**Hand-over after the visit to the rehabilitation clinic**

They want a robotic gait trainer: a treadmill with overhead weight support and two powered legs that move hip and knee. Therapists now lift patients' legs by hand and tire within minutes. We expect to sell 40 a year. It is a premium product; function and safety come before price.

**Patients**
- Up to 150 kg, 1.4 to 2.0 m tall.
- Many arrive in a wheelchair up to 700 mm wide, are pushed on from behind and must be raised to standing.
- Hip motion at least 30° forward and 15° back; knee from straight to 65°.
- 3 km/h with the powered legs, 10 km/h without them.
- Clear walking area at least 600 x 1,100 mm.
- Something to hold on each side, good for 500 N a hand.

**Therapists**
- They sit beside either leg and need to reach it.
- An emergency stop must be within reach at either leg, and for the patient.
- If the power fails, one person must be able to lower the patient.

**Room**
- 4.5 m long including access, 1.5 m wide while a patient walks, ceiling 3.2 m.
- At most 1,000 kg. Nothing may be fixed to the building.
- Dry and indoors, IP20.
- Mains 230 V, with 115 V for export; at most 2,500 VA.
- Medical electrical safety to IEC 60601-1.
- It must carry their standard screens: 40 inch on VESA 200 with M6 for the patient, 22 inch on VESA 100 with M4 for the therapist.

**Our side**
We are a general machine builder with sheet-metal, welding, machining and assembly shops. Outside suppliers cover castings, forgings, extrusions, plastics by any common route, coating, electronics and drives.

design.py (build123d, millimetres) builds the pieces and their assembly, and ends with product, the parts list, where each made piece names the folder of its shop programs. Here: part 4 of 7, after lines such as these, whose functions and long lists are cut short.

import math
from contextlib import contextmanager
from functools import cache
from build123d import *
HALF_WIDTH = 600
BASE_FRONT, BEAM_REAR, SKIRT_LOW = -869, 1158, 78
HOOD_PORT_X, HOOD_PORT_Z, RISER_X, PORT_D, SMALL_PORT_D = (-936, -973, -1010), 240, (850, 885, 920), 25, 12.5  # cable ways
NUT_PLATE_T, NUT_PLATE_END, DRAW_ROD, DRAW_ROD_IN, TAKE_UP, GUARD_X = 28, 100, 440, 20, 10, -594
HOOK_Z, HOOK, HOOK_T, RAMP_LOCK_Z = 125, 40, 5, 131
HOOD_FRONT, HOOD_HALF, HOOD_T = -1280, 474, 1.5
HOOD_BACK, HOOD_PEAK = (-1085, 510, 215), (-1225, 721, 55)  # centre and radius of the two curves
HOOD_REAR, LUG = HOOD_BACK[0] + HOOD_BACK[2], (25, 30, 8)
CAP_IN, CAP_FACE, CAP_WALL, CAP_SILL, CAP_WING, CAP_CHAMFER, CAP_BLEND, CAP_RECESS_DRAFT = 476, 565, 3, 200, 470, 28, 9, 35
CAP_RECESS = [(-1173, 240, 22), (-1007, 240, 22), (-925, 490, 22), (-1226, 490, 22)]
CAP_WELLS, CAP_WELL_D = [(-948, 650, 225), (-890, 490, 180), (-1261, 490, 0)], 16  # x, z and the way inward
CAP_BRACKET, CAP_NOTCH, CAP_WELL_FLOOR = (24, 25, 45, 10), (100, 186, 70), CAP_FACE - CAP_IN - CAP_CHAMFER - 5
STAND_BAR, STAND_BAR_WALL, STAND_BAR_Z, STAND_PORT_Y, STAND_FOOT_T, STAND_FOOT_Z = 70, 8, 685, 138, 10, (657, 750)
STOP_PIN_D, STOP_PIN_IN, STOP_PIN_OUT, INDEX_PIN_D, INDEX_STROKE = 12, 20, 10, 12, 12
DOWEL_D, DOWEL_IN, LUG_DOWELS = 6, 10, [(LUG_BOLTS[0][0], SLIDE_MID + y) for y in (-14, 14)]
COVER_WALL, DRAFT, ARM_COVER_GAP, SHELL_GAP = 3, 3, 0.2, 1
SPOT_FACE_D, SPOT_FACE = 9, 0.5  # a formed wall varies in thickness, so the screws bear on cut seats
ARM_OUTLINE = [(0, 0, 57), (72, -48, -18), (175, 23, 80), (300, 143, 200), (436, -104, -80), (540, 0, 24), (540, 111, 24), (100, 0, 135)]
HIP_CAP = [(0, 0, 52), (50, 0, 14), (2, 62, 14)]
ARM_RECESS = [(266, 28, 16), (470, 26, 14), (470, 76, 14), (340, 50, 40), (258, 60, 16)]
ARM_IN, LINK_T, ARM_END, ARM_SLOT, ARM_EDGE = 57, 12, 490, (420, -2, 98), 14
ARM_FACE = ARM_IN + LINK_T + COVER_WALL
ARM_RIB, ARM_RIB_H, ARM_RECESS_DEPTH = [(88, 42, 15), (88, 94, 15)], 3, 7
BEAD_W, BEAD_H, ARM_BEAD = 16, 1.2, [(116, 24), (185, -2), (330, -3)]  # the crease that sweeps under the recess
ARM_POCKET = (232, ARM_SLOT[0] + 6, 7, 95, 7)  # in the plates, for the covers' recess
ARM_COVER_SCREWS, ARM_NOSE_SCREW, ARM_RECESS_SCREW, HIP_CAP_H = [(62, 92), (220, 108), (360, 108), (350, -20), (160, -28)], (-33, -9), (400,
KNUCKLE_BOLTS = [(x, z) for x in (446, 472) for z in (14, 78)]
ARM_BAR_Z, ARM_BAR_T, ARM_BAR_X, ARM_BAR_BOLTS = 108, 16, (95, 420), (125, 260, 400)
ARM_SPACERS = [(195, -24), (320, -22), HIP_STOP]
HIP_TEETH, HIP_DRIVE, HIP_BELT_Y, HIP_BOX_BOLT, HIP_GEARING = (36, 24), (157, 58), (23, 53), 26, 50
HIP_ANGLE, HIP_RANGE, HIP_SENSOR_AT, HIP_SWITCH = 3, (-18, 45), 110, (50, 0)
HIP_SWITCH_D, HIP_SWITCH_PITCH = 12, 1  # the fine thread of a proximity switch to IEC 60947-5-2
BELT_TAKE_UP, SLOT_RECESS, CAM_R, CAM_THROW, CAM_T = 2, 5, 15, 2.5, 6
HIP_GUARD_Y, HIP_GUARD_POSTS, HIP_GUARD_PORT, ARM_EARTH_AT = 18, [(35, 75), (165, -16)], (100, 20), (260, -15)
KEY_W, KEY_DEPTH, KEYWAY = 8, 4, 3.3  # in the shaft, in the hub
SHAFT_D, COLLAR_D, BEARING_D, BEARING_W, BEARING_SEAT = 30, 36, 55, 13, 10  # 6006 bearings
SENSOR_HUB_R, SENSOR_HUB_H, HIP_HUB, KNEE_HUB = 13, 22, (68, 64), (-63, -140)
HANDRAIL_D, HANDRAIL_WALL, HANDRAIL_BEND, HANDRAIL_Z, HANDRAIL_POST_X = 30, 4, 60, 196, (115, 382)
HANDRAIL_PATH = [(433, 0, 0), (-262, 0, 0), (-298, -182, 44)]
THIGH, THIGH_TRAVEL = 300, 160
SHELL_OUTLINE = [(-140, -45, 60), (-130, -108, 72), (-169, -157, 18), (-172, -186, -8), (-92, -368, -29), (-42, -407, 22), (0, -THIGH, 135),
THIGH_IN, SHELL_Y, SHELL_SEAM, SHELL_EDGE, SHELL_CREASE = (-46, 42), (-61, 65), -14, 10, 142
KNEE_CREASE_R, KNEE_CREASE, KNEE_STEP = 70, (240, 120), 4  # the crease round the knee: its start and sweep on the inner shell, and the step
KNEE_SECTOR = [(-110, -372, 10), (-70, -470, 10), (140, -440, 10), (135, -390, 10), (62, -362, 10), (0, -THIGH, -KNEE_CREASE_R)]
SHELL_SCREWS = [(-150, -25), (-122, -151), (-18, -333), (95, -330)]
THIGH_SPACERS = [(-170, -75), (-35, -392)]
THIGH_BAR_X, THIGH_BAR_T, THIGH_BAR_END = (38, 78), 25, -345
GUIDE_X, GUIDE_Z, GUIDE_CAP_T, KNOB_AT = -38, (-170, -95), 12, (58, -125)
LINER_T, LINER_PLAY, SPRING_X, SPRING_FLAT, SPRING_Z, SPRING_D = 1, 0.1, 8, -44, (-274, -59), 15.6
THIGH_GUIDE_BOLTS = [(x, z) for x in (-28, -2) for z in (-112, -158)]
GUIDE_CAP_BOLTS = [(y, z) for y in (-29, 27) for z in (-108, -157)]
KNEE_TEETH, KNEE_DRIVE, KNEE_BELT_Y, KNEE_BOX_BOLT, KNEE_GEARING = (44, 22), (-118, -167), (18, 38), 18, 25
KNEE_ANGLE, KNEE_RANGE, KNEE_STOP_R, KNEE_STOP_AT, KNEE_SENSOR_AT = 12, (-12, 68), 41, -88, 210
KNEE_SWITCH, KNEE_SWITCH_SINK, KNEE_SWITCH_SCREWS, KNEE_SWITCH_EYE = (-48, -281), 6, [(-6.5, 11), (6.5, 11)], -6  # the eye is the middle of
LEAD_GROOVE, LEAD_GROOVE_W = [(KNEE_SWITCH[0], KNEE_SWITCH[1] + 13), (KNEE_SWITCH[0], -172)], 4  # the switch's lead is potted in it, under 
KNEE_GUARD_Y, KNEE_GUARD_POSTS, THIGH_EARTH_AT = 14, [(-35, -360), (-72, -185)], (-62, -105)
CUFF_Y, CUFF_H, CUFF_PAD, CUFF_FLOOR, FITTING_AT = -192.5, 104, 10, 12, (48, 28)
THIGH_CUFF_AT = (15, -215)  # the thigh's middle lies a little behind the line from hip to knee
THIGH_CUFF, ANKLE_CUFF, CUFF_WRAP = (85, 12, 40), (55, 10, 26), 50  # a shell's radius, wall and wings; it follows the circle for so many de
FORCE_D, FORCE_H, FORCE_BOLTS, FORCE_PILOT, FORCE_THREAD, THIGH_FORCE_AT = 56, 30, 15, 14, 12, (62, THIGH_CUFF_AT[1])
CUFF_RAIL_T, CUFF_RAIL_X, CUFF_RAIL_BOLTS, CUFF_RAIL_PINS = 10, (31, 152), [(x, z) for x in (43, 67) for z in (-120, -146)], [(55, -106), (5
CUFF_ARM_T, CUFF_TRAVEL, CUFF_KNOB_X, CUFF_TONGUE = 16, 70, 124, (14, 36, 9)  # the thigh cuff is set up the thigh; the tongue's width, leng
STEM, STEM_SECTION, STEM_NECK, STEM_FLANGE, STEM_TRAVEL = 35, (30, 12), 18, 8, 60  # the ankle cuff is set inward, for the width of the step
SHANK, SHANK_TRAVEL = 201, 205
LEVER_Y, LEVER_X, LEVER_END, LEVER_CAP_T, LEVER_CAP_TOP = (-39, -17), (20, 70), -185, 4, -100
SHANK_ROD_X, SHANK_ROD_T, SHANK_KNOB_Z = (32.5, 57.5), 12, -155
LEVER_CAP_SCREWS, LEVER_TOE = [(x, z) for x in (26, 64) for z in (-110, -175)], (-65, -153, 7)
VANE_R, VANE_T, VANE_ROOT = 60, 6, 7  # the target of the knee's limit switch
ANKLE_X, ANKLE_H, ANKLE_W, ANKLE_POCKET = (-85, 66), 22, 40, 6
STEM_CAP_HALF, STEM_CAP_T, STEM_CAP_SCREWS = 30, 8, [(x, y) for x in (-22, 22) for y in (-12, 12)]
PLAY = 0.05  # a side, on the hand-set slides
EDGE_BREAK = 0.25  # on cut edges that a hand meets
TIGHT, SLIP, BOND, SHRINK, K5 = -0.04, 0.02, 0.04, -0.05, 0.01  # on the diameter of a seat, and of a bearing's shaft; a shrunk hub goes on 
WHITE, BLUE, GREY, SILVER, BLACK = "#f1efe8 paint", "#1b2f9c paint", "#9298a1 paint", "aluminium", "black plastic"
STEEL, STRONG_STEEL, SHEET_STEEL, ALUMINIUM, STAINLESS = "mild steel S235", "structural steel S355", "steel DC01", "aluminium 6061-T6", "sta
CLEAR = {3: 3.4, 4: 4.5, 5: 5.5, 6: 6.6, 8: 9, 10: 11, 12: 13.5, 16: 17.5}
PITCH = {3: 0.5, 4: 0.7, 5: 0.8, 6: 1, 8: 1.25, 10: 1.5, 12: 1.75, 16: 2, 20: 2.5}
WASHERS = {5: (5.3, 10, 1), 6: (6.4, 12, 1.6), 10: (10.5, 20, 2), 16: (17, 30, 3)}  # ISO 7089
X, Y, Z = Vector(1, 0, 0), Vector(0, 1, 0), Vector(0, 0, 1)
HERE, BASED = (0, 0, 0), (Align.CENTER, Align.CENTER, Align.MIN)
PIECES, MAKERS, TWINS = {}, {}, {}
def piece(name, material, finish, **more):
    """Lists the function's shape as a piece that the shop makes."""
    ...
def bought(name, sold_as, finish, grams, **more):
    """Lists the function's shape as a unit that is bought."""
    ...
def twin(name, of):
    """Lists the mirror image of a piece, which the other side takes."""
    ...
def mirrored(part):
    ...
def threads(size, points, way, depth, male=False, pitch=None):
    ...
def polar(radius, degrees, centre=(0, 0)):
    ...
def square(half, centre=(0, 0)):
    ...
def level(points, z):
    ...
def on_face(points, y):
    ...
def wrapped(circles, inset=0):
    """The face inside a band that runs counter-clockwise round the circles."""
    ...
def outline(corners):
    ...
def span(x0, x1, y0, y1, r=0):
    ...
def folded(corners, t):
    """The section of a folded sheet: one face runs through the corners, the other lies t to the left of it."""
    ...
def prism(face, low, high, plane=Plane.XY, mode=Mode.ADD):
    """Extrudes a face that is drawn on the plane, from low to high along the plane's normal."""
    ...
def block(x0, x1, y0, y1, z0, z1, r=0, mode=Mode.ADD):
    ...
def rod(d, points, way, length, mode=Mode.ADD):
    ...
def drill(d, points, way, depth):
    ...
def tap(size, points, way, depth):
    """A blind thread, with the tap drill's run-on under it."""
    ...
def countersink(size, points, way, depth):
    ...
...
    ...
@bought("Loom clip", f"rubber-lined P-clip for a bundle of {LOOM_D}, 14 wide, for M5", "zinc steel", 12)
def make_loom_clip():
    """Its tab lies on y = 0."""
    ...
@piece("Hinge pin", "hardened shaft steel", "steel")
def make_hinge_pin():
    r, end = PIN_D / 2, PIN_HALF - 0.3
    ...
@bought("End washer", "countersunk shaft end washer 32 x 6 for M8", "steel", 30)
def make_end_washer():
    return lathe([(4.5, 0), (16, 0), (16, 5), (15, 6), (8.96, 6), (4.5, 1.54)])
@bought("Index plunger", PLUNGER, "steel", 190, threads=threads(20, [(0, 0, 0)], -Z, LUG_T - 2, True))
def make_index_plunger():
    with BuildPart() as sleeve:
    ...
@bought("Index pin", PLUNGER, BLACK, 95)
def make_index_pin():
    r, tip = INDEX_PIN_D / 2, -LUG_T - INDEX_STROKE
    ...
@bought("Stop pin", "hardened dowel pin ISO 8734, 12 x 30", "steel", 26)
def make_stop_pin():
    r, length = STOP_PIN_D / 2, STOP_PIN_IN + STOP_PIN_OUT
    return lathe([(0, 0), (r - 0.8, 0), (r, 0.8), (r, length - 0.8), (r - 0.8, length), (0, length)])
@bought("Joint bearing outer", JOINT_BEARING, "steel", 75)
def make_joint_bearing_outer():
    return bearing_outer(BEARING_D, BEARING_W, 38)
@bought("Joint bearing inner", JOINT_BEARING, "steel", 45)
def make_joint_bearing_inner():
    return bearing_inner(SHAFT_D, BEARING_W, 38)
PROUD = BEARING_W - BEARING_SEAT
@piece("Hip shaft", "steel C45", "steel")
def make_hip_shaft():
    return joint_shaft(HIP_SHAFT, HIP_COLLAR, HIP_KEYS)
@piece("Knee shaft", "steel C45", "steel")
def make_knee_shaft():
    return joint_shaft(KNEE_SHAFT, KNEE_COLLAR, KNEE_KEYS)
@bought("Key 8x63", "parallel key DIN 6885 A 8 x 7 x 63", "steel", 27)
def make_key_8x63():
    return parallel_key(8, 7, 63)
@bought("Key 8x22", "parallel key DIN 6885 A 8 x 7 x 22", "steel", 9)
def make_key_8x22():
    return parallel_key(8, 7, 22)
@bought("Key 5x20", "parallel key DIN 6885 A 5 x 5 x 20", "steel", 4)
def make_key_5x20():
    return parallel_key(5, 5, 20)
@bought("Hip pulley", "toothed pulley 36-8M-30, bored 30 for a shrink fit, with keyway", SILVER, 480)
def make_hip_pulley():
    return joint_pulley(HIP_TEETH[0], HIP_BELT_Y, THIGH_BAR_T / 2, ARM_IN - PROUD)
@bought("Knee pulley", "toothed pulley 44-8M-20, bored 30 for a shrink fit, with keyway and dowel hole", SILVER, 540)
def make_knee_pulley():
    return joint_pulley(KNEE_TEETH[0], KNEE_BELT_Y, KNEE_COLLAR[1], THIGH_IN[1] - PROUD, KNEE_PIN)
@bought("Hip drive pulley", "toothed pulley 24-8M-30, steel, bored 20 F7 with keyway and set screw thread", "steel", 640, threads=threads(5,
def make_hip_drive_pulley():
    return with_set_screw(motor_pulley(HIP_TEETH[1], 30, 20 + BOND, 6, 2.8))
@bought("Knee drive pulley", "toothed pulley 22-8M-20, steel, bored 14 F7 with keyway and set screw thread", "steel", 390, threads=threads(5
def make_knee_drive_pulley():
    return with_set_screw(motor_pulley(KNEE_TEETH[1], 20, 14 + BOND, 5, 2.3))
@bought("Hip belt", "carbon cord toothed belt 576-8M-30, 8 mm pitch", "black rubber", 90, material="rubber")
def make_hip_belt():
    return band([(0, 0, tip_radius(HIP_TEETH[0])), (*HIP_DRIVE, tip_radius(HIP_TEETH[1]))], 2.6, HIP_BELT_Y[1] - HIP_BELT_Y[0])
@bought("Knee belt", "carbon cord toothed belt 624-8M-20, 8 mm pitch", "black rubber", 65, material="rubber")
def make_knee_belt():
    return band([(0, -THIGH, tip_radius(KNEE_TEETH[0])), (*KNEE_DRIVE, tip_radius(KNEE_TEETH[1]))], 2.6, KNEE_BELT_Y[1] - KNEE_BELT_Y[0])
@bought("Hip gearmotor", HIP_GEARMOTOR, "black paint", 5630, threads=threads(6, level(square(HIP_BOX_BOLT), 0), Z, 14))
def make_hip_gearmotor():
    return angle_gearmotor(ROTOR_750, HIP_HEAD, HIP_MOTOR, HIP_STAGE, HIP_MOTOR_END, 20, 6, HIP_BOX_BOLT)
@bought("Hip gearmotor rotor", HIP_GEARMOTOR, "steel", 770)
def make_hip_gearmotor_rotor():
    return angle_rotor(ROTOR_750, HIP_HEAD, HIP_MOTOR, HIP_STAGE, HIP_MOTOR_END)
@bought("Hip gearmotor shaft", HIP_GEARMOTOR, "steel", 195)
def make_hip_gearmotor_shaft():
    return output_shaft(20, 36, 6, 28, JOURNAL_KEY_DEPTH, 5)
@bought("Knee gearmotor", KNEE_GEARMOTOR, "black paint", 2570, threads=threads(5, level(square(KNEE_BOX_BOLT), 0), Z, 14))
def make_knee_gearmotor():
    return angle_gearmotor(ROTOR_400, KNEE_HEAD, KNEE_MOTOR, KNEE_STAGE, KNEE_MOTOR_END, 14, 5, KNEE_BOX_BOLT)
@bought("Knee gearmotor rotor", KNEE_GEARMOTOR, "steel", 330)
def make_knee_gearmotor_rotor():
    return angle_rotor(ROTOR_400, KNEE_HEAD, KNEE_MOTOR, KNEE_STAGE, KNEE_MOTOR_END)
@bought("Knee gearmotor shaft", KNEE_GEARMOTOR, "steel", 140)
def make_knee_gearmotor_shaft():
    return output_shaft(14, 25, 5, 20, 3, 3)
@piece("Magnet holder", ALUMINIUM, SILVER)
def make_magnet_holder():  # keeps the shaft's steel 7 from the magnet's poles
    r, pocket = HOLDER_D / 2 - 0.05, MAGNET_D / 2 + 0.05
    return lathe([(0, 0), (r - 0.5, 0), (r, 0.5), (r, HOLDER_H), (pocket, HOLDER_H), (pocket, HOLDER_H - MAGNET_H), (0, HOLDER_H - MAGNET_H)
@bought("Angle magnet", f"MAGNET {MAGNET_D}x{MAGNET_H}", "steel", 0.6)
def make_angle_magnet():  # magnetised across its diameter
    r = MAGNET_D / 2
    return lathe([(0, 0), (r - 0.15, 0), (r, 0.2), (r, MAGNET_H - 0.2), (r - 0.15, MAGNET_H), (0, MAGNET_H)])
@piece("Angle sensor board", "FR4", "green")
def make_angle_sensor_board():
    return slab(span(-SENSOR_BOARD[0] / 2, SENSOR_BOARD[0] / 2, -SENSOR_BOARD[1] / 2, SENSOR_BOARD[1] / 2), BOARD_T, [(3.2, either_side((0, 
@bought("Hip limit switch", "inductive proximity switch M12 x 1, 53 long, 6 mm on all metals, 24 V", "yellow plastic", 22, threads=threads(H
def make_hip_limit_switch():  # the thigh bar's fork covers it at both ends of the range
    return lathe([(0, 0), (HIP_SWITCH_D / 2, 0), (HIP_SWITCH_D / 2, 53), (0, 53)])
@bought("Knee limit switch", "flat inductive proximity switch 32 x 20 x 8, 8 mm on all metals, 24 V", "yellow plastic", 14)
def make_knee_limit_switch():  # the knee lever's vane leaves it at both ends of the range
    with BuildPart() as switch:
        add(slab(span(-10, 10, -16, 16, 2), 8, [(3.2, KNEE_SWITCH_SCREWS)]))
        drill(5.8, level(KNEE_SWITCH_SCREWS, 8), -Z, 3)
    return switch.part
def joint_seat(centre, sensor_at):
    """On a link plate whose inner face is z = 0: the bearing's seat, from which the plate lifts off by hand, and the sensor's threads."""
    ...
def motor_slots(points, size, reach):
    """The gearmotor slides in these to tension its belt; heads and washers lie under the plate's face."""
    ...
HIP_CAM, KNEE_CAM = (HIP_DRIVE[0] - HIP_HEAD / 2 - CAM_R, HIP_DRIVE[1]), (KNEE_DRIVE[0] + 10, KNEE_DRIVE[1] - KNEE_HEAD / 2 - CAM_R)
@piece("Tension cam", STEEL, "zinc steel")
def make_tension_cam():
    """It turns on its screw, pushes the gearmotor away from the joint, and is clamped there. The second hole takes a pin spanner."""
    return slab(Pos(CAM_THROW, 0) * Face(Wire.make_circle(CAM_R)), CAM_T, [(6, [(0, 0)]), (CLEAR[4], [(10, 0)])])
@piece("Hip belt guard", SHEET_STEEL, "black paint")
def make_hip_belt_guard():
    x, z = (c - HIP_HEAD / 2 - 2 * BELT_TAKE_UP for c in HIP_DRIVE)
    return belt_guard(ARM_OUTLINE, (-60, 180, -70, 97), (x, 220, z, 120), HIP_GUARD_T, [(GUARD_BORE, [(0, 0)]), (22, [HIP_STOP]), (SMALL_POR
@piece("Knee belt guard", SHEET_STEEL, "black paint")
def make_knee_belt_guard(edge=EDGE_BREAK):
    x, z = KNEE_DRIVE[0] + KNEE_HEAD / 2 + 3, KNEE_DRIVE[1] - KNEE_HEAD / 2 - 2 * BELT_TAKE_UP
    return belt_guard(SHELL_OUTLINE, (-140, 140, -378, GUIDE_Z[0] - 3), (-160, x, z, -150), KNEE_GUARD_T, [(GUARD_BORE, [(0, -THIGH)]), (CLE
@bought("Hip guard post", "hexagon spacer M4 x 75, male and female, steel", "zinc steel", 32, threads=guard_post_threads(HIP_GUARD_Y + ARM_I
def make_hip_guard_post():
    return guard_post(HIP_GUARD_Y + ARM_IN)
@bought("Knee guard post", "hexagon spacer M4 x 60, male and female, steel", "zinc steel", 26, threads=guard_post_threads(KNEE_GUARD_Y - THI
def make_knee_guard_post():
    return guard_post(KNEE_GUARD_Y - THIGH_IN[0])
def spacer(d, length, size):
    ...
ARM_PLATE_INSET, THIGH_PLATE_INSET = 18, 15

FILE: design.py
@piece("Arm plate", ALUMINIUM, "#4d525a paint")
def make_arm_plate(edge=EDGE_BREAK):
    with BuildPart() as plate:
        prism(wrapped(ARM_OUTLINE, ARM_PLATE_INSET), 0, LINK_T)
        split(bisect_by=Plane.YZ.offset(ARM_PLATE_END), keep=Keep.BOTTOM)
        prism(span(ARM_POCKET[0], ARM_RECESS_SCREW[0] - 15, *ARM_POCKET[2:]), 0, LINK_T, mode=Mode.SUBTRACT)
        break_edges(plate, LINK_T, edge)
        prism(span(*ARM_POCKET), LINK_T - ARM_RECESS_DEPTH, LINK_T, mode=Mode.SUBTRACT)
        joint_seat((0, 0), HIP_SENSOR_AT)
        motor_slots(square(HIP_BOX_BOLT, HIP_DRIVE), 6, (BELT_TAKE_UP, 0))
        for size, points in ((8, KNUCKLE_BOLTS), (6, [*ARM_SPACERS, HIP_CAM]), (5, [(x, ARM_BAR_Z) for x in ARM_BAR_BOLTS])):
            countersink(size, level(points, LINK_T), -Z, LINK_T)
        drill(4, level([*ARM_COVER_SCREWS, ARM_NOSE_SCREW, ARM_RECESS_SCREW, *HIP_GUARD_POSTS], 0), Z, LINK_T)
        drill(HIP_SWITCH_D, [(*HIP_SWITCH, 0)], Z, LINK_T)  # in the outer plate, the angle sensor's lead passes here
        drill(5, level([HIP_HUB, ARM_EARTH_AT], 0), Z, LINK_T)
    return plate.part


@twin("Arm plate mirrored", "Arm plate")
def make_arm_plate_mirrored(edge=EDGE_BREAK):
    return mirrored(make_arm_plate(edge))


@piece("Arm spacer", ALUMINIUM, SILVER)
def make_arm_spacer():
    return spacer(20, 2 * ARM_IN, 6)


@piece("Arm top bar", ALUMINIUM, SILVER)
def make_arm_top_bar():
    with BuildPart() as bar:
        add(slab(span(*ARM_BAR_X, -ARM_IN, ARM_IN), ARM_BAR_T, sunk=[(8, [(x, 0) for x in HANDRAIL_POST_X])]))
        for s in (-1, 1):
            tap(5, [(x, s * ARM_IN, ARM_BAR_T / 2) for x in ARM_BAR_BOLTS], Y * -s, 12)
    return bar.part


@piece("Right handrail", STAINLESS, "chrome")
def make_right_handrail():
    with BuildPart() as rail:
        add(bent_tube(HANDRAIL_PATH, HANDRAIL_BEND, HANDRAIL_D, HANDRAIL_WALL))
        drill(10.5, [(x, 0, -HANDRAIL_D / 2) for x in HANDRAIL_POST_X], Z, HANDRAIL_D / 2)
    return rail.part


@twin("Left handrail", "Right handrail")
def make_left_handrail():
    return mirrored(make_right_handrail())


@piece("Handrail post", STAINLESS, "chrome")
def make_handrail_post():
    high = HANDRAIL_Z - HANDRAIL_D / 2 - ARM_BAR_Z - ARM_BAR_T / 2
    with BuildPart() as post:
        turned([(0, 0), (12.5, 0), (12.5, high), (5, high), (5, high + 7.5), (4.5, high + 8), (0, high + 8)])
        tap(8, [(0, 0, 0)], Z, 18)
    return post.part


@piece("Handrail plug", STAINLESS, "chrome")
def make_handrail_plug():
    r, plug = HANDRAIL_D / 2, HANDRAIL_D / 2 - HANDRAIL_WALL - 0.2
    return lathe([(0, 0), (r - 1, 0), (r, 1), (r, 4), (plug, 4), (plug, 11.5), (plug - 0.5, 12), (0, 12)])


# ================================================================ thigh
@piece("Thigh bar", "aluminium 7075-T6", SILVER)
def make_thigh_bar():
    front, rear = THIGH_BAR_X
    fork = [(rear, -21, 8), (32, -18, 8), (32, 29, 6), (42, 38, 4), (24, 52, 6), (31, 70, 4), (21, 74, 4)]  # round the hip's stop
    with BuildPart() as bar:
        prism(outline([(front, THIGH_BAR_END, 4), (rear, THIGH_BAR_END, 4), *fork, (-30, 36, 30), (-30, -22, 25), (SPRING_X - 10, SPRING_FLAT, 6), (front, SPRING_FLAT, 20)]), 0, THIGH_BAR_T)
        keyed_bore(SHAFT_D + SHRINK, KEY_W, KEYWAY, 0, THIGH_BAR_T)
        tap(6, [(rear, z, THIGH_BAR_T / 2) for z in THIGH_STOPS], -X, 14)
        tap(6, [(SPRING_X, SPRING_FLAT, THIGH_BAR_T / 2)], Y, 12)
    return bar.part


THIGH_STOPS = (GUIDE_Z[1] + 5, GUIDE_Z[0] - THIGH_TRAVEL - 5)
GUIDE_GAP, CUFF_RAIL_Y = LINER_T + LINER_PLAY, THIGH_IN[0] + CUFF_RAIL_T
GUIDE_FRONT, GUIDE_REAR, GUIDE_HALF = THIGH_BAR_X[0] - GUIDE_GAP, THIGH_BAR_X[1] + GUIDE_GAP, THIGH_BAR_T / 2 + GUIDE_GAP


@piece("Right thigh guide", ALUMINIUM, WHITE)
def make_right_thigh_guide():
    inner, outer = THIGH_IN
    with BuildPart() as guide:
        block(GUIDE_X, GUIDE_REAR, inner, outer, *GUIDE_Z)
        block(GUIDE_FRONT, GUIDE_REAR, -GUIDE_HALF, GUIDE_HALF, *GUIDE_Z, mode=Mode.SUBTRACT)
        tap(6, [(GUIDE_REAR, y, z) for y, z in GUIDE_CAP_BOLTS], -X, 15)
        tap(6, on_face(THIGH_GUIDE_BOLTS, inner), Y, 15)
        tap(6, on_face(THIGH_GUIDE_BOLTS, outer), -Y, 15)
        block(CUFF_RAIL_X[0] - 0.5, GUIDE_REAR, inner, CUFF_RAIL_Y, *GUIDE_Z, mode=Mode.SUBTRACT)
        tap(8, on_face(CUFF_RAIL_BOLTS, CUFF_RAIL_Y), Y, 17)
        drill(6.8, on_face(CUFF_RAIL_BOLTS, CUFF_RAIL_Y), Y, -CUFF_RAIL_Y)  # the tap drill runs through the wall, under the liner
        seat(DOWEL_D - SLIP, on_face(CUFF_RAIL_PINS, CUFF_RAIL_Y), Y, 13)
        drill(10, on_face([KNOB_AT], outer), -Y, outer)
        tap(8, [(*FITTING_AT, GUIDE_Z[0])], Z, 13)
        drill(20 - PITCH[20], [(SPRING_X, 0, GUIDE_Z[0])], Z, GUIDE_Z[1] - GUIDE_Z[0])
        drill(20, [(SPRING_X, 0, GUIDE_Z[0])], Z, 22)
    return guide.part


@twin("Left thigh guide", "Right thigh guide")
def make_left_thigh_guide():
    return mirrored(make_right_thigh_guide())


@piece("Guide cap", ALUMINIUM, WHITE)
def make_guide_cap():
    return slab(span(CUFF_RAIL_Y + 0.5, THIGH_IN[1], *GUIDE_Z, 4), GUIDE_CAP_T, [(CLEAR[6], GUIDE_CAP_BOLTS)])


@bought("Side liner", "self-adhesive bearing tape 1 mm, cut 40 x 75", "white plastic", 4)
def make_side_liner():
    return slab(span(*THIGH_BAR_X, *GUIDE_Z), LINER_T, [(CLEAR[10], [KNOB_AT])])


@bought("End liner", "self-adhesive bearing tape 1 mm, cut 25 x 75", "white plastic", 2.5)
def make_end_liner():
    return slab(span(-THIGH_BAR_T / 2, THIGH_BAR_T / 2, *GUIDE_Z), LINER_T)


GAS_SPRING = f"gas traction spring 150 N, stroke {THIGH_TRAVEL + 5}, with mounting thread M20"


@bought("Gas spring", GAS_SPRING, "black paint", 130, threads=threads(20, [(0, 0, GUIDE_Z[0])], Z, 18, True))
def make_gas_spring():  # bears the 15 kg under the guide while the knob is loose
    (low, high), r, collar = SPRING_Z, SPRING_D / 2, GUIDE_Z[0]
    return lathe([(0, low), (r, low, 3), (r, collar - 6), (12, collar - 6), (12, collar), (10, collar), (10, collar + 18), (r, collar + 18), (r, high, 1), (3.05, high), (3.05, low + 10), (0, low + 10)])


@bought("Gas spring rod", GAS_SPRING, "chrome", 50, threads=threads(6, [(0, 0, SPRING_FLAT)], Z, 10, True))
def make_gas_spring_rod():
    return lathe([(0, SPRING_Z[0] + 15), (3, SPRING_Z[0] + 15), (3, SPRING_FLAT - 5), (5, SPRING_FLAT - 5), (5, SPRING_FLAT), (3, SPRING_FLAT), (3, SPRING_FLAT + 10), (0, SPRING_FLAT + 10)])


@bought("Conduit fitting", "conduit elbow for 21 mm conduit of 17 bore, stud M8", BLACK, 25, threads=threads(8, [(0, 0, 0)], Z, 10, True))
def make_conduit_fitting():
    return lathe([(0, 10), (4, 10), (4, 0), (13, 0), (13, -24), (11, -28), (0, -28)])


def lead_groove():
    ((x, low), (_, high)), r = LEAD_GROOVE, LEAD_GROOVE_W / 2
    return slot(x - r, x + r, low - r, high + r)


@piece("Thigh plate", ALUMINIUM, SILVER)
def make_thigh_plate(edge=EDGE_BREAK):
    with BuildPart() as plate:
        prism(wrapped(SHELL_OUTLINE, THIGH_PLATE_INSET), 0, LINK_T)
        block(-150, -105, -125, -50, 0, LINK_T, 15, Mode.SUBTRACT)
        break_edges(plate, LINK_T, edge)
        joint_seat((0, -THIGH), KNEE_SENSOR_AT)
        arc_slot(KNEE_STOP_R, STOP_PIN_D + 1, KNEE_STOP_AT + KNEE_RANGE[0] - 1, KNEE_RANGE[1] - KNEE_RANGE[0] + 2, 0, LINK_T, (0, -THIGH))  # the knee's stops
        motor_slots(square(KNEE_BOX_BOLT, KNEE_DRIVE), 5, (0, BELT_TAKE_UP))
        countersink(6, level([*THIGH_GUIDE_BOLTS, *THIGH_SPACERS, KNEE_CAM], LINK_T), -Z, LINK_T)
        drill(4, level(SHELL_SCREWS + KNEE_GUARD_POSTS, 0), Z, LINK_T)
        drill(5, level([KNEE_HUB, THIGH_EARTH_AT], 0), Z, LINK_T)
        prism(Pos(*KNEE_SWITCH) * span(-11, 11, -17, 17, 4), 0, KNEE_SWITCH_SINK, mode=Mode.SUBTRACT)
        prism(lead_groove(), 0, LEAD_GROOVE_W, mode=Mode.SUBTRACT)
        drill(3, [(KNEE_SWITCH[0] + x, KNEE_SWITCH[1] + z, 0) for x, z in KNEE_SWITCH_SCREWS], Z, LINK_T)
    return plate.part


@twin("Thigh plate mirrored", "Thigh plate")
def make_thigh_plate_mirrored(edge=EDGE_BREAK):
    return mirrored(make_thigh_plate(edge))


@piece("Thigh spacer", ALUMINIUM, SILVER)
def make_thigh_spacer():
    return spacer(18, THIGH_IN[1] - THIGH_IN[0], 6)


SHELL_SPACER = SHELL_Y[1] - COVER_WALL - THIGH_IN[1] - LINK_T


@bought("Shell spacer", "nylon spacer M4 x 8", "white plastic", 0.5)
def make_shell_spacer():
    return ring(4.3, 10, SHELL_SPACER)


FORCE_SCREWS = square(FORCE_BOLTS)


@bought("Force sensor", "six-axis force sensor 56 x 30, 2.8 kN, 120 N m, 24 V, CAN", SILVER, 340, threads=threads(6, level(FORCE_SCREWS, 0), Z, FORCE_THREAD) + threads(6, level(FORCE_SCREWS, FORCE_H), -Z, FORCE_THREAD))
def make_force_sensor():
    """It measures what the patient's leg gives and resists. Its socket points along x."""
    pilot = FORCE_PILOT / 2 - SLIP
    with BuildPart() as sensor:
        turned([(0, -2), (pilot, -2), (pilot, 0), (FORCE_D / 2, 0, 1), (FORCE_D / 2, FORCE_H, 1), (pilot, FORCE_H), (pilot, FORCE_H + 2), (0, FORCE_H + 2)])
        rod(10, [(FORCE_D / 2 - 2, 0, FORCE_H / 2)], X, 8)
        drill(6, level(FORCE_SCREWS, 0), Z, FORCE_THREAD)
        drill(6, level(FORCE_SCREWS, FORCE_H), -Z, FORCE_THREAD)
    return sensor.part


@piece("Cuff rail", STAINLESS, "steel")
def make_cuff_rail():
    """It lies in the guide's inner face and reaches back behind the cap; its lower edge clears the bent knee's lever."""
    (front, rear), (low, top), z, (w, length, _) = CUFF_RAIL_X, GUIDE_Z, THIGH_CUFF_AT[1], CUFF_TONGUE
    corners = [(front, low, 3), (62, low, 6), (62, z - 18, 6), (rear, z - 32, 10), (rear, -135, 10), (rear - 17, -119, 10), (100, -119, 10), (GUIDE_REAR, top, 6), (front, top, 3)]
    with BuildPart() as rail:
        add(slab(outline(corners), CUFF_RAIL_T, [(DOWEL_D + SLIP, CUFF_RAIL_PINS)], [(8, CUFF_RAIL_BOLTS)]))
        slots([(CUFF_KNOB_X, z + CUFF_TRAVEL / 2)], w + 0.3, (0, (CUFF_TRAVEL + length - w - 0.3) / 2), 0, CUFF_RAIL_T)
    return rail.part


@twin("Cuff rail mirrored", "Cuff rail")
def make_cuff_rail_mirrored():
    return mirrored(make_cuff_rail())


@bought("Cuff knob", "star knob 50 with a collar 26 and screw M8 x 22", BLACK, 60, threads=threads(8, [(0, 0, 0)], Z, 22, True))
def make_cuff_knob():
    return star_knob(8, 22, 14, 50, 26)


@piece("Cuff arm", ALUMINIUM, SILVER)
def make_cuff_arm():
    """z = 0 lies on the rail, in whose slot the tongue runs; the knob draws the two together."""
    (w, length, high), rear = CUFF_TONGUE, CUFF_RAIL_X[1] - THIGH_FORCE_AT[0] - 8
    knob = CUFF_KNOB_X - THIGH_FORCE_AT[0]
    with BuildPart() as arm:
        prism(wrapped([(0, 0, FORCE_D / 2 + 2), (rear, -12, 8), (rear, 12, 8)]), -CUFF_ARM_T, 0)
        prism(slot(knob - w / 2, knob + w / 2, -length / 2, length / 2), 0, high)
        drill(8, [(knob, 0, high)], -Z, high + CUFF_ARM_T)
        drill(FORCE_PILOT, [HERE], -Z, CUFF_ARM_T)
        countersink(6, level(FORCE_SCREWS, 0), -Z, CUFF_ARM_T)
    return arm.part


@bought("Dowel", "ISO2338 6x20", "steel", 4.4)
def make_dowel():
    return lathe([(0, 0), (2.4, 0), (3, 0.6), (3, 19.4), (2.4, 20), (0, 20)])


STEM_STOP = STEM + ANKLE_W + STEM_TRAVEL + 3.5


@piece("Cuff stem", ALUMINIUM, SILVER)
def make_cuff_stem():
    """From the force sensor at y = 0, through the ankle block. Its neck and a screw in its tail end its travel."""
    (w, h), half = STEM_SECTION, FORCE_D / 2 - 6
    with BuildPart() as stem:
        prism(outline([(-half, 0), (half, 0), (half, STEM_FLANGE), (w / 2, STEM_FLANGE, 6), (w / 2, STEM), (-w / 2, STEM), (-w / 2, STEM_FLANGE, 6), (-half, STEM_FLANGE)]), -STEM_NECK / 2, STEM_NECK / 2)
        block(-half, half, 0, STEM_FLANGE, -half, half)
        prism(outline([(-w / 2, STEM), (w / 2, STEM), (w / 2, STEM_STOP + 7, 6), (-w / 2, STEM_STOP + 7, 6)]), -h / 2, h / 2)
        drill(CLEAR[6], on_face(FORCE_SCREWS, 0), Y, STEM_FLANGE)
        seat(FORCE_PILOT, [HERE], Y, 4)
        drill(4, [(0, STEM_STOP, h / 2)], -Z, h)
    return stem.part

def cuff_shell(r, wall, wing, reach, aside):
    """A trough about z, with a boss that reaches out along x to the force sensor, which lies aside along y.
    A thin leg lies in its round bottom, and a thick one between its straight wings; the cuff's strap draws either in."""
    half, holes, out = CUFF_H / 2 - 8, [(0, aside + y, z) for y, z in FORCE_SCREWS], r + wall
    corner, (x, y) = r / math.cos(math.radians(CUFF_WRAP)), polar(wing, CUFF_WRAP + 90, polar(r, CUFF_WRAP))
    far = polar(3 * r, CUFF_WRAP + 90, polar(r, CUFF_WRAP))
    with BuildPart() as shell:
        prism(folded([(x, y), (corner, 0, r), (x, -y)], wall), -half, half)
        prism(span(x + 2, out + 10, -half, half, 16), -2 * r, 2 * r, Plane.XZ, Mode.INTERSECT)
        prism(Pos(aside, 0) * span(-FORCE_D / 2, FORCE_D / 2, -FORCE_D / 2, FORCE_D / 2, 12), r / 2, reach, Plane.YZ)
        prism(outline([far, (corner, 0, r), (far[0], -far[1])]), -CUFF_H, CUFF_H, mode=Mode.SUBTRACT)
        drill(FORCE_PILOT + 0.6, [(reach, aside, 0)], -X, 3)
        drill(CLEAR[6] + 0.4, holes, X, reach)
        drill(WASHERS[6][1] + 1, holes, X, reach - CUFF_FLOOR)
    return shell.part


THIGH_FORCE_Y, ANKLE_Y = THIGH_IN[0] - CUFF_ARM_T, LEVER_Y[0] + PLAY + SHANK_ROD_T / 2
ANKLE_FORCE_Y = ANKLE_Y - ANKLE_W / 2 - STEM


@piece("Thigh cuff shell", "PA12", BLACK)
def make_thigh_cuff_shell():
    return cuff_shell(*THIGH_CUFF, THIGH_FORCE_Y - FORCE_H - CUFF_Y, THIGH_CUFF_AT[0] - THIGH_FORCE_AT[0])


@piece("Ankle cuff shell", "PA12", BLACK)
def make_ankle_cuff_shell():
    return cuff_shell(*ANKLE_CUFF, ANKLE_FORCE_Y - FORCE_H - CUFF_Y, 0)


def cuff_pad(r):
    h = CUFF_H / 2
    return lathe([(r - CUFF_PAD, -h, 4), (r - 0.05, -h, 4), (r - 0.05, h, 4), (r - CUFF_PAD, h, 4)])


@bought("Thigh cuff", "padded hook-and-loop thigh cuff 104 wide, for a girth of 400 to 600, with inserts for thinner legs", "black fabric", 160, material="foam")
def make_thigh_cuff():
    return cuff_pad(THIGH_CUFF[0])


@bought("Ankle cuff", "padded hook-and-loop ankle cuff 104 wide, for a girth of 200 to 340", "black fabric", 100, material="foam")
def make_ankle_cuff():
    return cuff_pad(ANKLE_CUFF[0])


# ================================================================ shank
LEVER_T, SHANK_ROD_MID = LEVER_Y[1] - LEVER_Y[0], sum(SHANK_ROD_X) / 2
LEVER_HUB = LEVER_Y[1] - THIGH_IN[0] - PROUD - 0.1
SHANK_STOP_Z = LEVER_CAP_TOP + SHANK_TRAVEL + 3.5
SHANK_ROD_BOLTS = [SHANK_ROD_MID - 6.5, SHANK_ROD_MID + 6.5]


@piece("Right knee lever", ALUMINIUM, SILVER)
def make_right_knee_lever():
    """Its toe takes the strap that lifts the patient's foot. The vane on its hub spans the knee's range, and covers the limit switch all through it."""
    (front, rear), low, (_, toe, r) = LEVER_X, LEVER_END + 4, LEVER_TOE
    eye = math.degrees(math.atan2(KNEE_SWITCH[1] + KNEE_SWITCH_EYE + THIGH, KNEE_SWITCH[0]))
    middle, half = eye - KNEE_ANGLE - sum(KNEE_RANGE) / 2, (KNEE_RANGE[1] - KNEE_RANGE[0]) / 2
    vane = outline([(0, 0), (*polar(VANE_R, middle - half), 2), (*polar(VANE_R / math.cos(math.radians(half)), middle), VANE_R - 5), (*polar(VANE_R, middle + half), 2)])
    with BuildPart() as lever:
        prism(wrapped([(0, 0, 28), (front - 12, toe + r + 12, -12), LEVER_TOE, (front - 8, toe - r - 8, -8), (front + 4, low, 4), (rear - 4, low, 4), (rear - 20, -10, 20)]), 0, LEVER_T)
        prism(vane, LEVER_T - VANE_T, LEVER_T)
        fillet(lever.edges().filter_by(Axis.Z).filter_by(lambda e: abs(e.length - VANE_T) < 0.01).sort_by_distance(HERE)[:2], VANE_ROOT)
        drill(CLEAR[6], [(*LEVER_TOE[:2], 0)], Z, LEVER_T)
        rod(44, [(0, 0, 0)], Z, LEVER_HUB)
        block(SHANK_ROD_X[0] - PLAY, SHANK_ROD_X[1] + PLAY, LEVER_END, 40, LEVER_T - SHANK_ROD_T - 2 * PLAY, LEVER_T, mode=Mode.SUBTRACT)
        keyed_bore(SHAFT_D + SHRINK, KEY_W, KEYWAY, 0, LEVER_HUB)
        tap(4, level(LEVER_CAP_SCREWS, LEVER_T), -Z, 11)
        drill(8, [(SHANK_ROD_MID, SHANK_KNOB_Z, 0)], Z, LEVER_T)
    return lever.part


@twin("Left knee lever", "Right knee lever")
def make_left_knee_lever():
    return mirrored(make_right_knee_lever())


@piece("Lever cap", STAINLESS, "steel")
def make_lever_cap():
    return slab(span(*LEVER_X, LEVER_END, LEVER_CAP_TOP, 4), LEVER_CAP_T, sunk=[(4, LEVER_CAP_SCREWS)])


@piece("Shank rod", STAINLESS, "steel")
def make_shank_rod():
    with BuildPart() as bar:
        add(slab(span(*SHANK_ROD_X, LEVER_END - ANKLE_POCKET, SHANK_STOP_Z + 6), SHANK_ROD_T, [(4, [(SHANK_ROD_MID, SHANK_STOP_Z)])]))
        tap(6, [(x, LEVER_END - ANKLE_POCKET, SHANK_ROD_T / 2) for x in SHANK_ROD_BOLTS], Y, 16)
    return bar.part


@piece("Ankle block", ALUMINIUM, SILVER)
def make_ankle_block():
    wide = STEM_SECTION[0] / 2 + PLAY
    with BuildPart() as foot:
        block(*ANKLE_X, -ANKLE_W / 2, ANKLE_W / 2, 0, ANKLE_H, 10)
        block(ANKLE_X[0] + 10, -STEM_CAP_HALF - 2, -10, 10, 0, ANKLE_H, 7, Mode.SUBTRACT)
        block(SHANK_ROD_X[0] - 3, SHANK_ROD_X[1] + 3, -SHANK_ROD_T / 2 - SLIP, SHANK_ROD_T / 2 + SLIP, 0, ANKLE_POCKET, 3, Mode.SUBTRACT)  # keys it to the rod
        drill(CLEAR[6], [(x, 0, ANKLE_H) for x in SHANK_ROD_BOLTS], -Z, ANKLE_H)
        drill(11, [(x, 0, ANKLE_H) for x in SHANK_ROD_BOLTS], -Z, 5)
        block(-wide, wide, -ANKLE_W, ANKLE_W, ANKLE_H - STEM_SECTION[1] - PLAY, ANKLE_H, mode=Mode.SUBTRACT)
        tap(5, level(STEM_CAP_SCREWS, ANKLE_H), -Z, 14)
    return foot.part


@piece("Stem cap", STAINLESS, "steel")
def make_stem_cap():  # closes the stem's guide, and carries its knob
    return slab(span(-STEM_CAP_HALF, STEM_CAP_HALF, -ANKLE_W / 2, ANKLE_W / 2, 4), STEM_CAP_T, [(8, [(0, 0)])], [(5, STEM_CAP_SCREWS)])


# ================================================================ vacuum-formed covers: each lies rim down, and is its body less the same body under the wall
def arm_cover_body(inset):
    with BuildPart() as body:
        with BuildSketch(mode=Mode.PRIVATE) as bead:
            SlotArc(Edge.make_three_point_arc(*ARM_BEAD), BEAD_W + 2)
        add(tub(ARM_OUTLINE, 0, ARM_FACE, ARM_EDGE, inset, past=2 * inset))
        add(tub(HIP_CAP, ARM_FACE - 20, ARM_FACE + HIP_CAP_H, 8, inset))
        extrude(Plane.XY.offset(ARM_FACE - 1 - inset) * wrapped(ARM_RIB, inset * 0.4 - 1), amount=ARM_RIB_H + 1, taper=45)
        extrude(Plane.XY.offset(ARM_FACE - 0.3 - inset) * bead.sketch, amount=BEAD_H + 0.3, dir=Z, taper=72)
        extrude(Plane.XY.offset(ARM_FACE - ARM_RECESS_DEPTH - inset) * wrapped(ARM_RECESS, ARM_RECESS_DEPTH - inset * 0.4), amount=11, taper=-45, mode=Mode.SUBTRACT)
    return body.part


def arm_cover_trims():
    """Each cut-out's outline, and the heights between which it is cut."""
    yield span(ARM_SLOT[0], ARM_END + 30, *ARM_SLOT[1:], 9), ARM_FACE - 14, ARM_FACE + 0.5
    yield span(-42, 146, -80, -15), 0, THIGH_BAR_T / 2 + 2.5  # for the thigh bar and the conduit
    for x in HANDRAIL_POST_X:
        yield span(x - 14, x + 14, 110, 160), 0, 14


def trimmed(body, wall, trims, seam=SHELL_GAP):
    add(body(0))
    add(body(wall), mode=Mode.SUBTRACT)
    split(bisect_by=Plane.XY.offset(seam / 2))
    for face, low, high in trims:
        prism(face, low, high, mode=Mode.SUBTRACT)


def screw_seats(points):
    drill(CLEAR[4], points, -Z, COVER_WALL)
    drill(SPOT_FACE_D, points, -Z, SPOT_FACE)


@piece("Arm cover", "ABS", BLUE)
def make_arm_cover():
    with BuildPart() as cover:
        trimmed(arm_cover_body, COVER_WALL, arm_cover_trims(), ARM_COVER_GAP)
        split(bisect_by=Plane.YZ.offset(ARM_END), keep=Keep.BOTTOM)
        screw_seats([*level(ARM_COVER_SCREWS, ARM_FACE), (*ARM_NOSE_SCREW, ARM_FACE + HIP_CAP_H), (*ARM_RECESS_SCREW, ARM_FACE - ARM_RECESS_DEPTH)])
    return cover.part


@twin("Arm cover mirrored", "Arm cover")
def make_arm_cover_mirrored():
    return mirrored(make_arm_cover())


OUTER_SHELL, INNER_SHELL = SHELL_Y[1] - SHELL_SEAM, SHELL_SEAM - SHELL_Y[0]


def outer_shell_body(inset):
    face = OUTER_SHELL - inset
    with BuildPart() as body:
        add(tub(SHELL_OUTLINE, 0, OUTER_SHELL, SHELL_EDGE, inset, past=2 * inset, dish=outline([(60, face - 7), (SHELL_CREASE + 12, face + 1), (60, face + 5)])))
        extrude(Plane.XY.offset(face - KNEE_STEP) * wrapped(KNEE_SECTOR, 1 - inset * 0.3), amount=KNEE_STEP + 1, taper=-60, mode=Mode.SUBTRACT)
    return body.part


def outer_shell_trims():
    yield span(5, 50, GUIDE_Z[0] - 35, GUIDE_Z[1] + 2), 0, THIGH_IN[1] + 1 - SHELL_SEAM  # for the guide and the leads
    yield span(5, THIGH_BAR_X[1] + 9, -280, GUIDE_Z[0]), 0, THIGH_BAR_T / 2 + 2 - SHELL_SEAM  # for the thigh bar
    yield span(SPRING_X - 11, SPRING_X + 11, GUIDE_Z[1], SPRING_Z[1]), 0, 10 - SHELL_SEAM  # for the gas spring


@piece("Left outer thigh shell", "ABS", WHITE)
def make_left_outer_thigh_shell():
    with BuildPart() as shell:
        trimmed(outer_shell_body, COVER_WALL, outer_shell_trims())
        screw_seats(level(SHELL_SCREWS, OUTER_SHELL))
    return shell.part


@twin("Right outer thigh shell", "Left outer thigh shell")
def make_right_outer_thigh_shell():
    return mirrored(make_left_outer_thigh_shell())


def inner_shell_body(inset):
    return tub(SHELL_OUTLINE, 0, INNER_SHELL, SHELL_EDGE, inset, past=2 * inset)


def inner_shell_trims():
    yield span(8, 160, -450, GUIDE_Z[1] + 2), 0, SHELL_SEAM - THIGH_IN[0] + 1  # for the guide, the lever and the shank rod


@piece("Right inner thigh shell", "ABS", WHITE)
def make_right_inner_thigh_shell():
    with BuildPart() as shell:
        trimmed(inner_shell_body, COVER_WALL, inner_shell_trims())
        screw_seats(level(SHELL_SCREWS, INNER_SHELL))
        arc_slot(KNEE_CREASE_R, 4, *KNEE_CREASE, INNER_SHELL - SPOT_FACE, INNER_SHELL, (0, -THIGH))  # cut, not formed, as the wall lies on the plate
    return shell.part


@twin("Left inner thigh shell", "Right inner thigh shell")
def make_left_inner_thigh_shell():
    return mirrored(make_right_inner_thigh_shell())


def hood_end_side(deep, chamfer, inset):
    """Corners (inward, height) of the drafted wall and the chamfer, that far under the surface."""
    slope = math.tan(math.radians(DRAFT))
    wall = inset * math.hypot(1, slope)
    crease = deep - chamfer + (wall - inset * math.sqrt(2)) / (1 - slope)
    return [(wall - 20 * slope, -20), (wall + crease * slope, crease), (wall + crease * (slope - 1) + deep - inset, deep - inset)]


def hood_end_section(z, deep, chamfer, inset):
    side = [(x, h, (CAP_BLEND - inset) * (h > 0)) for x, h in hood_end_side(deep, chamfer, inset)]
    return Plane.XZ.offset(-z) * outline([(HOOD_FRONT + x, h, r) for x, h, r in side] + [(HOOD_REAR - 1 - x, h, r) for x, h, r in side[::-1]])


def hood_end_body(inset):
    """A chamfered head that follows the hood, and under it a flare that widens to the side cover and has a recess."""
    deep, sill, lean = CAP_FACE - CAP_IN, HALF_WIDTH - CAP_IN, math.tan(math.radians(CAP_RECESS_DRAFT))
    circles = [(HOOD_REAR - 51, 0, 50), (HOOD_BACK[0] - 1, *HOOD_BACK[1:]), HOOD_PEAK, (HOOD_FRONT + 50, 0, 50)]
    side = hood_end_side(deep, CAP_CHAMFER, inset)
    with BuildPart(mode=Mode.PRIVATE) as head:
        for (inward, low), (_, high), taper in zip(side, side[1:], (DRAFT, 45)):
            extrude(Plane.XY.offset(low) * wrapped(circles, inward), amount=high - low, taper=taper)
        fillet([e for e in head.edges() if e.bounding_box().size.Z < 0.01 and e.center().Z > 0], CAP_BLEND - inset)
        split(bisect_by=Plane.XZ.offset(-CAP_WING), keep=Keep.BOTTOM)
    with BuildPart() as body:
        loft([hood_end_section(*section, inset) for section in ((20, sill, 8), (CAP_SILL, sill, 8), (CAP_WING, deep, CAP_CHAMFER))], ruled=True)
        extrude(Plane.XY.offset(deep - inset) * wrapped(CAP_RECESS, inset * (lean - math.hypot(1, lean))), amount=45, taper=-CAP_RECESS_DRAFT, mode=Mode.SUBTRACT)
        add(head.part)
        split(bisect_by=Plane.XY.offset(-2 * inset))
    return body.part


def hood_end_notch():
    """The cables pass here into the end of the side beam."""
    return span(HOOD_REAR - 20, HOOD_REAR + 10, *CAP_NOTCH[:2])


@piece("Left hood end", "ABS", GREY)
def make_left_hood_end():
    with BuildPart() as end:
        trimmed(hood_end_body, CAP_WALL, [(hood_end_notch(), 0, CAP_NOTCH[2])])
        split(bisect_by=Plane.XZ.offset(-SKIRT_LOW), keep=Keep.BOTTOM)
        drill(CAP_WELL_D, [(x, z, CAP_WELL_FLOOR) for x, z, _ in CAP_WELLS], Z, CAP_FACE - CAP_IN)
    return end.part


@twin("Right hood end", "Left hood end")
def make_right_hood_end():
    return mirrored(make_left_hood_end())


# ================================================================ screws and nuts, to their standards
CAP, SUNK, BUTTON, GRUB, HEX = "ISO4762", "ISO10642", "ISO7380", "ISO4026", "ISO4017"
SCREW_NAMES = {CAP: "Cap screw", SUNK: "Countersunk screw", BUTTON: "Button screw", GRUB: "Set screw", HEX: "Hexagon bolt"}
CAP_HEAD = {3: 5.5, 4: 7, 5: 8.5, 6: 10, 8: 13, 10: 16, 12: 18, 16: 24}
BUTTON_HEAD = {3: 5.7, 4: 7.6, 5: 9.5, 6: 10.5, 8: 14, 10: 17.5}


@cache
def make_screw(standard, d, length):
    r, tip = d / 2, min(0.6, d / 10)
    head = {
        CAP: lambda: [(r, 0), (CAP_HEAD[d] / 2, 0), (CAP_HEAD[d] / 2, 0.9 * d), (0.45 * CAP_HEAD[d], d), (0, d)],
        SUNK: lambda: [(r, -0.62 * d), (1.12 * d, 0), (0, 0)],
        BUTTON: lambda: [(r, 0), (BUTTON_HEAD[d] / 2, 0), (BUTTON_HEAD[d] / 2, 0.08 * d), (0.45 * BUTTON_HEAD[d], 0.22 * d), (0.38 * d, 0.55 * d), (0, 0.55 * d)],
        GRUB: lambda: [(r, 0), (0, 0)],
        HEX: lambda: [(r, 0), (0, 0)],
    }[standard]()
    with BuildPart() as screw:
        turned([(0, -length), (r - tip, -length), (r, tip - length), *head])
        if standard == HEX:
            prism(hexagon(1.6 * d), 0, 0.64 * d)
        else:
            prism(hexagon((0.8 if standard == CAP else 0.6) * d), head[-1][1] - 0.4 * d, head[-1][1], mode=Mode.SUBTRACT)
    return screw.part


@bought("Earth stud", "ISO4762 M5x10", "brass", 3)
def make_earth_stud():
    return make_screw(CAP, 5, 10)


@bought("Draw rod", f"ROD M10x{DRAW_ROD}", "zinc steel", 215)
def make_draw_rod():
    return lathe([(0, -DRAW_ROD), (4.4, -DRAW_ROD), (5, 0.6 - DRAW_ROD), (5, 0), (0, 0)])


@bought("Draw nut", "ISO7040 M10", "zinc steel", 11)
def make_draw_nut():
    across, high = NUTS[10]
    with BuildPart() as nut:
        prism(hexagon(across), 0, high)
        turned([(0, high), (7.5, high), (6.4, 11.4), (0, 11.4)])
        drill(10, [HERE], Z, 11.4)
    return nut.part


NUTS = {5: (8, 4.7), 8: (13, 6.8), 10: (16, 8.4), 16: (24, 14.8)}  # across flats, height


@cache
def make_nut(d):
    return slab(hexagon(NUTS[d][0]), NUTS[d][1], [(d, [(0, 0)])])


@cache
def make_washer(d):
    return ring(*WASHERS[d])


def grommet(hole, bore, length):
    return lathe([(bore / 2, -length), (hole / 2, -length), (hole / 2, 0), (hole / 2 + 2.5, 0), (hole / 2 + 2.5, 1.5), (bore / 2, 1.5)])


@bought("Grommet", "cable grommet with cord grip for a 25 hole", "black rubber", 3, material="rubber")
def make_grommet():
    return grommet(PORT_D + 0.04, 21, 7)


@bought("Long grommet", "cable sleeve with cord grip for a 25 hole, 32 long", "black rubber", 7, material="rubber")
def make_long_grommet():
    return grommet(PORT_D + 0.04, 21, 32)


@bought("Cable sleeve", "cable sleeve with cord grip for a 25 hole, 75 long", "black rubber", 15, material="rubber")
def make_cable_sleeve():
    return grommet(PORT_D + 0.04, 21, STAND_BAR + 5)


@bought("Small grommet", "cable grommet with cord grip for a 12.5 hole", "black rubber", 0.6, material="rubber")
def make_small_grommet():
    return grommet(SMALL_PORT_D + 0.04, 8, 7)


@bought("Cable clamp", "clamping sleeve for six cables, for a 25 hole, 40 long", "black rubber", 8, material="rubber")
def make_cable_clamp():
    return grommet(PORT_D + 0.04, 21, 40)


@bought("Sensor hub", "moulded sensor splitter 24 V: screened trunk of eight poles in and out, four branches of four poles with M8 plugs, stud M5", "yellow plastic", 30, threads=threads(5, [(0, 0, 0)], -Z, 8, True))
def make_sensor_hub():
    return lathe([(0, -8), (2.5, -8), (2.5, 0), (SENSOR_HUB_R, 0), (SENSOR_HUB_R, SENSOR_HUB_H, 2), (0, SENSOR_HUB_H)])


# ================================================================ places, bodies, joins and the order of assembly
FLAT, DOWN, OUT, IN, BACK, FORE = (X, Y, Z), (X, Y, -Z), (X, Z, Y), (X, Z, -Y), (Y, Z, X), (Y, Z, -X)
ACROSS, UPRIGHT = (Y, -X, Z), (Z, X, Y)
PLACES, BODIES, JOINS, ORDER = {}, {"frame": []}, [], []
JOINTS, STOPS, COUPLES, FOLLOWERS, BENDS, DRIVES, TOOLS, CABLES = [], [], [], [], [], [], [], []
BUILDING, SENSOR_PLUGS = {"body": "frame", "steps": ORDER}, {}


class Frame:
    """An origin and three axes, which may be mirrored."""

    def __init__(self, origin=HERE, axes=FLAT):
        self.origin, self.axes = Vector(origin), axes

    def way(self, v):
        return sum((axis * c for axis, c in zip(self.axes, v)), Vector())

    def point(self, p):
        return self.origin + self.way(p)

    def at(self, origin, axes=FLAT):
        return Frame(self.point(origin), tuple(self.way(a) for a in axes))

    def turned(self, about, degrees):
        return self.at(HERE, tuple(a.rotate(Axis(HERE, about), degrees) for a in FLAT))


WORLD = Frame()
SIDES = {"right": WORLD, "left": WORLD.at(HERE, (X, -Y, Z))}


def facing(z):
    plane = Plane(HERE, z_dir=z)
    return plane.x_dir, plane.y_dir, plane.z_dir


def numbers(v):
    return [round(c, 4) + 0.0 for c in v]

@cache
def own_mirror(name):
    """The mirroring that leaves a piece as it is: about the middle plane in which its centre of mass lies."""
    if name in TWINS or name not in MAKERS:
        return Frame(HERE, (X, -Y, Z))
    part = MAKERS[name]()
    middle, mass = part.bounding_box().center(), part.center(CenterOf.MASS)
    normal = min((Y, X, Z), key=lambda n: round(abs((middle - mass).dot(n)), 3))
    return Frame(normal * 2 * middle.dot(normal), tuple(-a if a == normal else a for a in FLAT))


def place(name, frame, **joins):
    """One copy. In a mirrored frame the piece is turned over, or its twin is taken."""
    if frame.axes[0].cross(frame.axes[1]).dot(frame.axes[2]) < 0:
        frame, name = frame.at(own_mirror(name).origin, own_mirror(name).axes), TWINS.get(name, name)
    PLACES.setdefault(name, []).append(Plane(frame.origin, frame.axes[0], frame.axes[2]).location)
    copy = f"{name}-{len(PLACES[name])}"
    BODIES[BUILDING["body"]].append(copy)
    JOINS.extend([copy, other, kind] for kind, others in joins.items() for other in ([others] if isinstance(others, str) else others))
    return copy


def step(copies, frame, come, travel):
    """come: the way from which they arrive; a list of moves; or None for a belt."""
    if come is None:
        how = {"in_place": "wound"}  # an endless belt is slid on slack from the side, and then tensioned
    else:
        how = {"path": [numbers(frame.way(move)) for move in come]} if isinstance(come, list) else {"from": numbers(frame.way(come)), "travel": travel}
    BUILDING["steps"].append({"put": copies, **how})


def put(name, frame, at=HERE, axes=FLAT, come=Z, travel=60, **joins):
    """Fits one copy, or one at each of a list of points."""
    copies = [place(name, frame.at(p, axes), **joins) for p in (at if isinstance(at, list) else [at])]
    step(copies, frame, come, travel)
    return copies if isinstance(at, list) else copies[0]


def put_unit(fixed, moving, body, frame, moving_at=HERE, come=Z, travel=60, **joins):
    """The two parts of a bought unit; the second belongs to another body."""
    first = place(fixed, frame, **joins)
    with moving_as(body):
        second = place(moving, frame.at(moving_at))
    step([first, second], frame, come, travel)
    return first, second


def gear_rotor(axis, at, way, rotor, shaft, shaft_joint, gearing):
    """A servo's rotor turns on a hinge of its own, and the planetary stages in the case gear it to the output shaft."""
    joint(f"{axis} rotor", "hinge", BUILDING["body"], f"{axis} rotor", at, way)
    COUPLES.append({"follows": f"{axis} rotor", "drive": shaft_joint, "ratio": gearing, "between": [rotor, shaft], "unit": True})


def put_gearmotor(name, axis, frame, output, rotor, come=Z, travel=60):
    """Case, output shaft and rotor of one unit; output and rotor are their frames."""
    copies = [place(name, frame)]
    for part, body, at in (("shaft", "motor", output), ("rotor", "rotor", rotor)):
        with moving_as(f"{axis} {body}"):
            copies.append(place(f"{name} {part}", at))
    step(copies, frame, come, travel)
    return copies


def screws(standard, d, length, frame, points, way=-Z, travel=None):
    """On the treadmill, the lifts and the legs, all that don't bear on a plastic cover go in with medium thread lock."""
    name = f"{SCREW_NAMES[standard]} M{d}x{length}"
    PIECES[name] = {"bought": f"{standard} M{d}x{length}"}
    return put(name, frame, list(points), facing(-way), -way, travel or length + 15)


def washers(d, frame, points, way=-Z, travel=15):
    PIECES[f"Washer M{d}"] = {"bought": f"ISO7089 M{d}"}
    put(f"Washer M{d}", frame, list(points), facing(-way), -way, travel)


def washered(standard, d, length, frame, points, way=-Z):
    """Screws with a washer each; the points lie on the work."""
    washers(d, frame, points, way)
    return screws(standard, d, length, frame, [Vector(p) - way * WASHERS[d][2] for p in points], way)


def nut(d, frame, at, way=Z, travel=25):
    PIECES[f"Nut M{d}"] = {"bought": f"ISO4032 M{d}"}
    return put(f"Nut M{d}", frame, at, facing(way), way, travel)


def grommets(wall, frame, points, way, name="Grommet", travel=15):
    """Pushed in from the side that way points to."""
    return put(name, frame, list(points), facing(way), way, travel, press=wall)


@contextmanager
def moving_as(body):
    before, BUILDING["body"] = BUILDING["body"], body
    BODIES.setdefault(body, [])
    yield
    BUILDING["body"] = before


@contextmanager
def bench(name, frame, come, travel=100):
    """What is built aside, and then fitted as one."""
    before, BUILDING["steps"] = BUILDING["steps"], []
    yield
    before.append({"group": name, "steps": BUILDING["steps"]})
    BUILDING["steps"] = before
    step([f"@{name}"], frame, come, travel)


def joint(name, kind, on, moves, at, axis, limits=None, **more):
    JOINTS.append({"name": name, "type": kind, "on": on, "moves": moves, "at": numbers(at), "axis": numbers(axis), **({"range": list(limits)} if limits else {}), **more})


def stops(name, limits, *pairs):
    STOPS.extend({"joint": name, "at": at, "between": list(pair)} for at, pair in zip(limits, pairs))


def drive(name, by, rated, peak, speed, brake=False):
    DRIVES.append({"joint": name, "by": list(by), "rated": round(rated), "peak": round(peak), "speed": round(speed), "brake": brake})


def key(name, shaft, radius, depth, z0, z1):
    return put(name, shaft, (radius - depth, 0, (z0 + z1) / 2), (Z, -Y, X), X, 12)


def drive_pulley(name, shaft, z, radius, wide, **joins):
    pulley = put(name, shaft, (0, 0, z), travel=45, **joins)
    screws(GRUB, 5, 12, shaft, [(-radius - 12, 0, z + wide / 2)], X, 25)
    return pulley


# ---------------------------------------------------------------- base
RAMP_LOCK_X = BEAM_REAR + HOOK + LUG[0] / 2
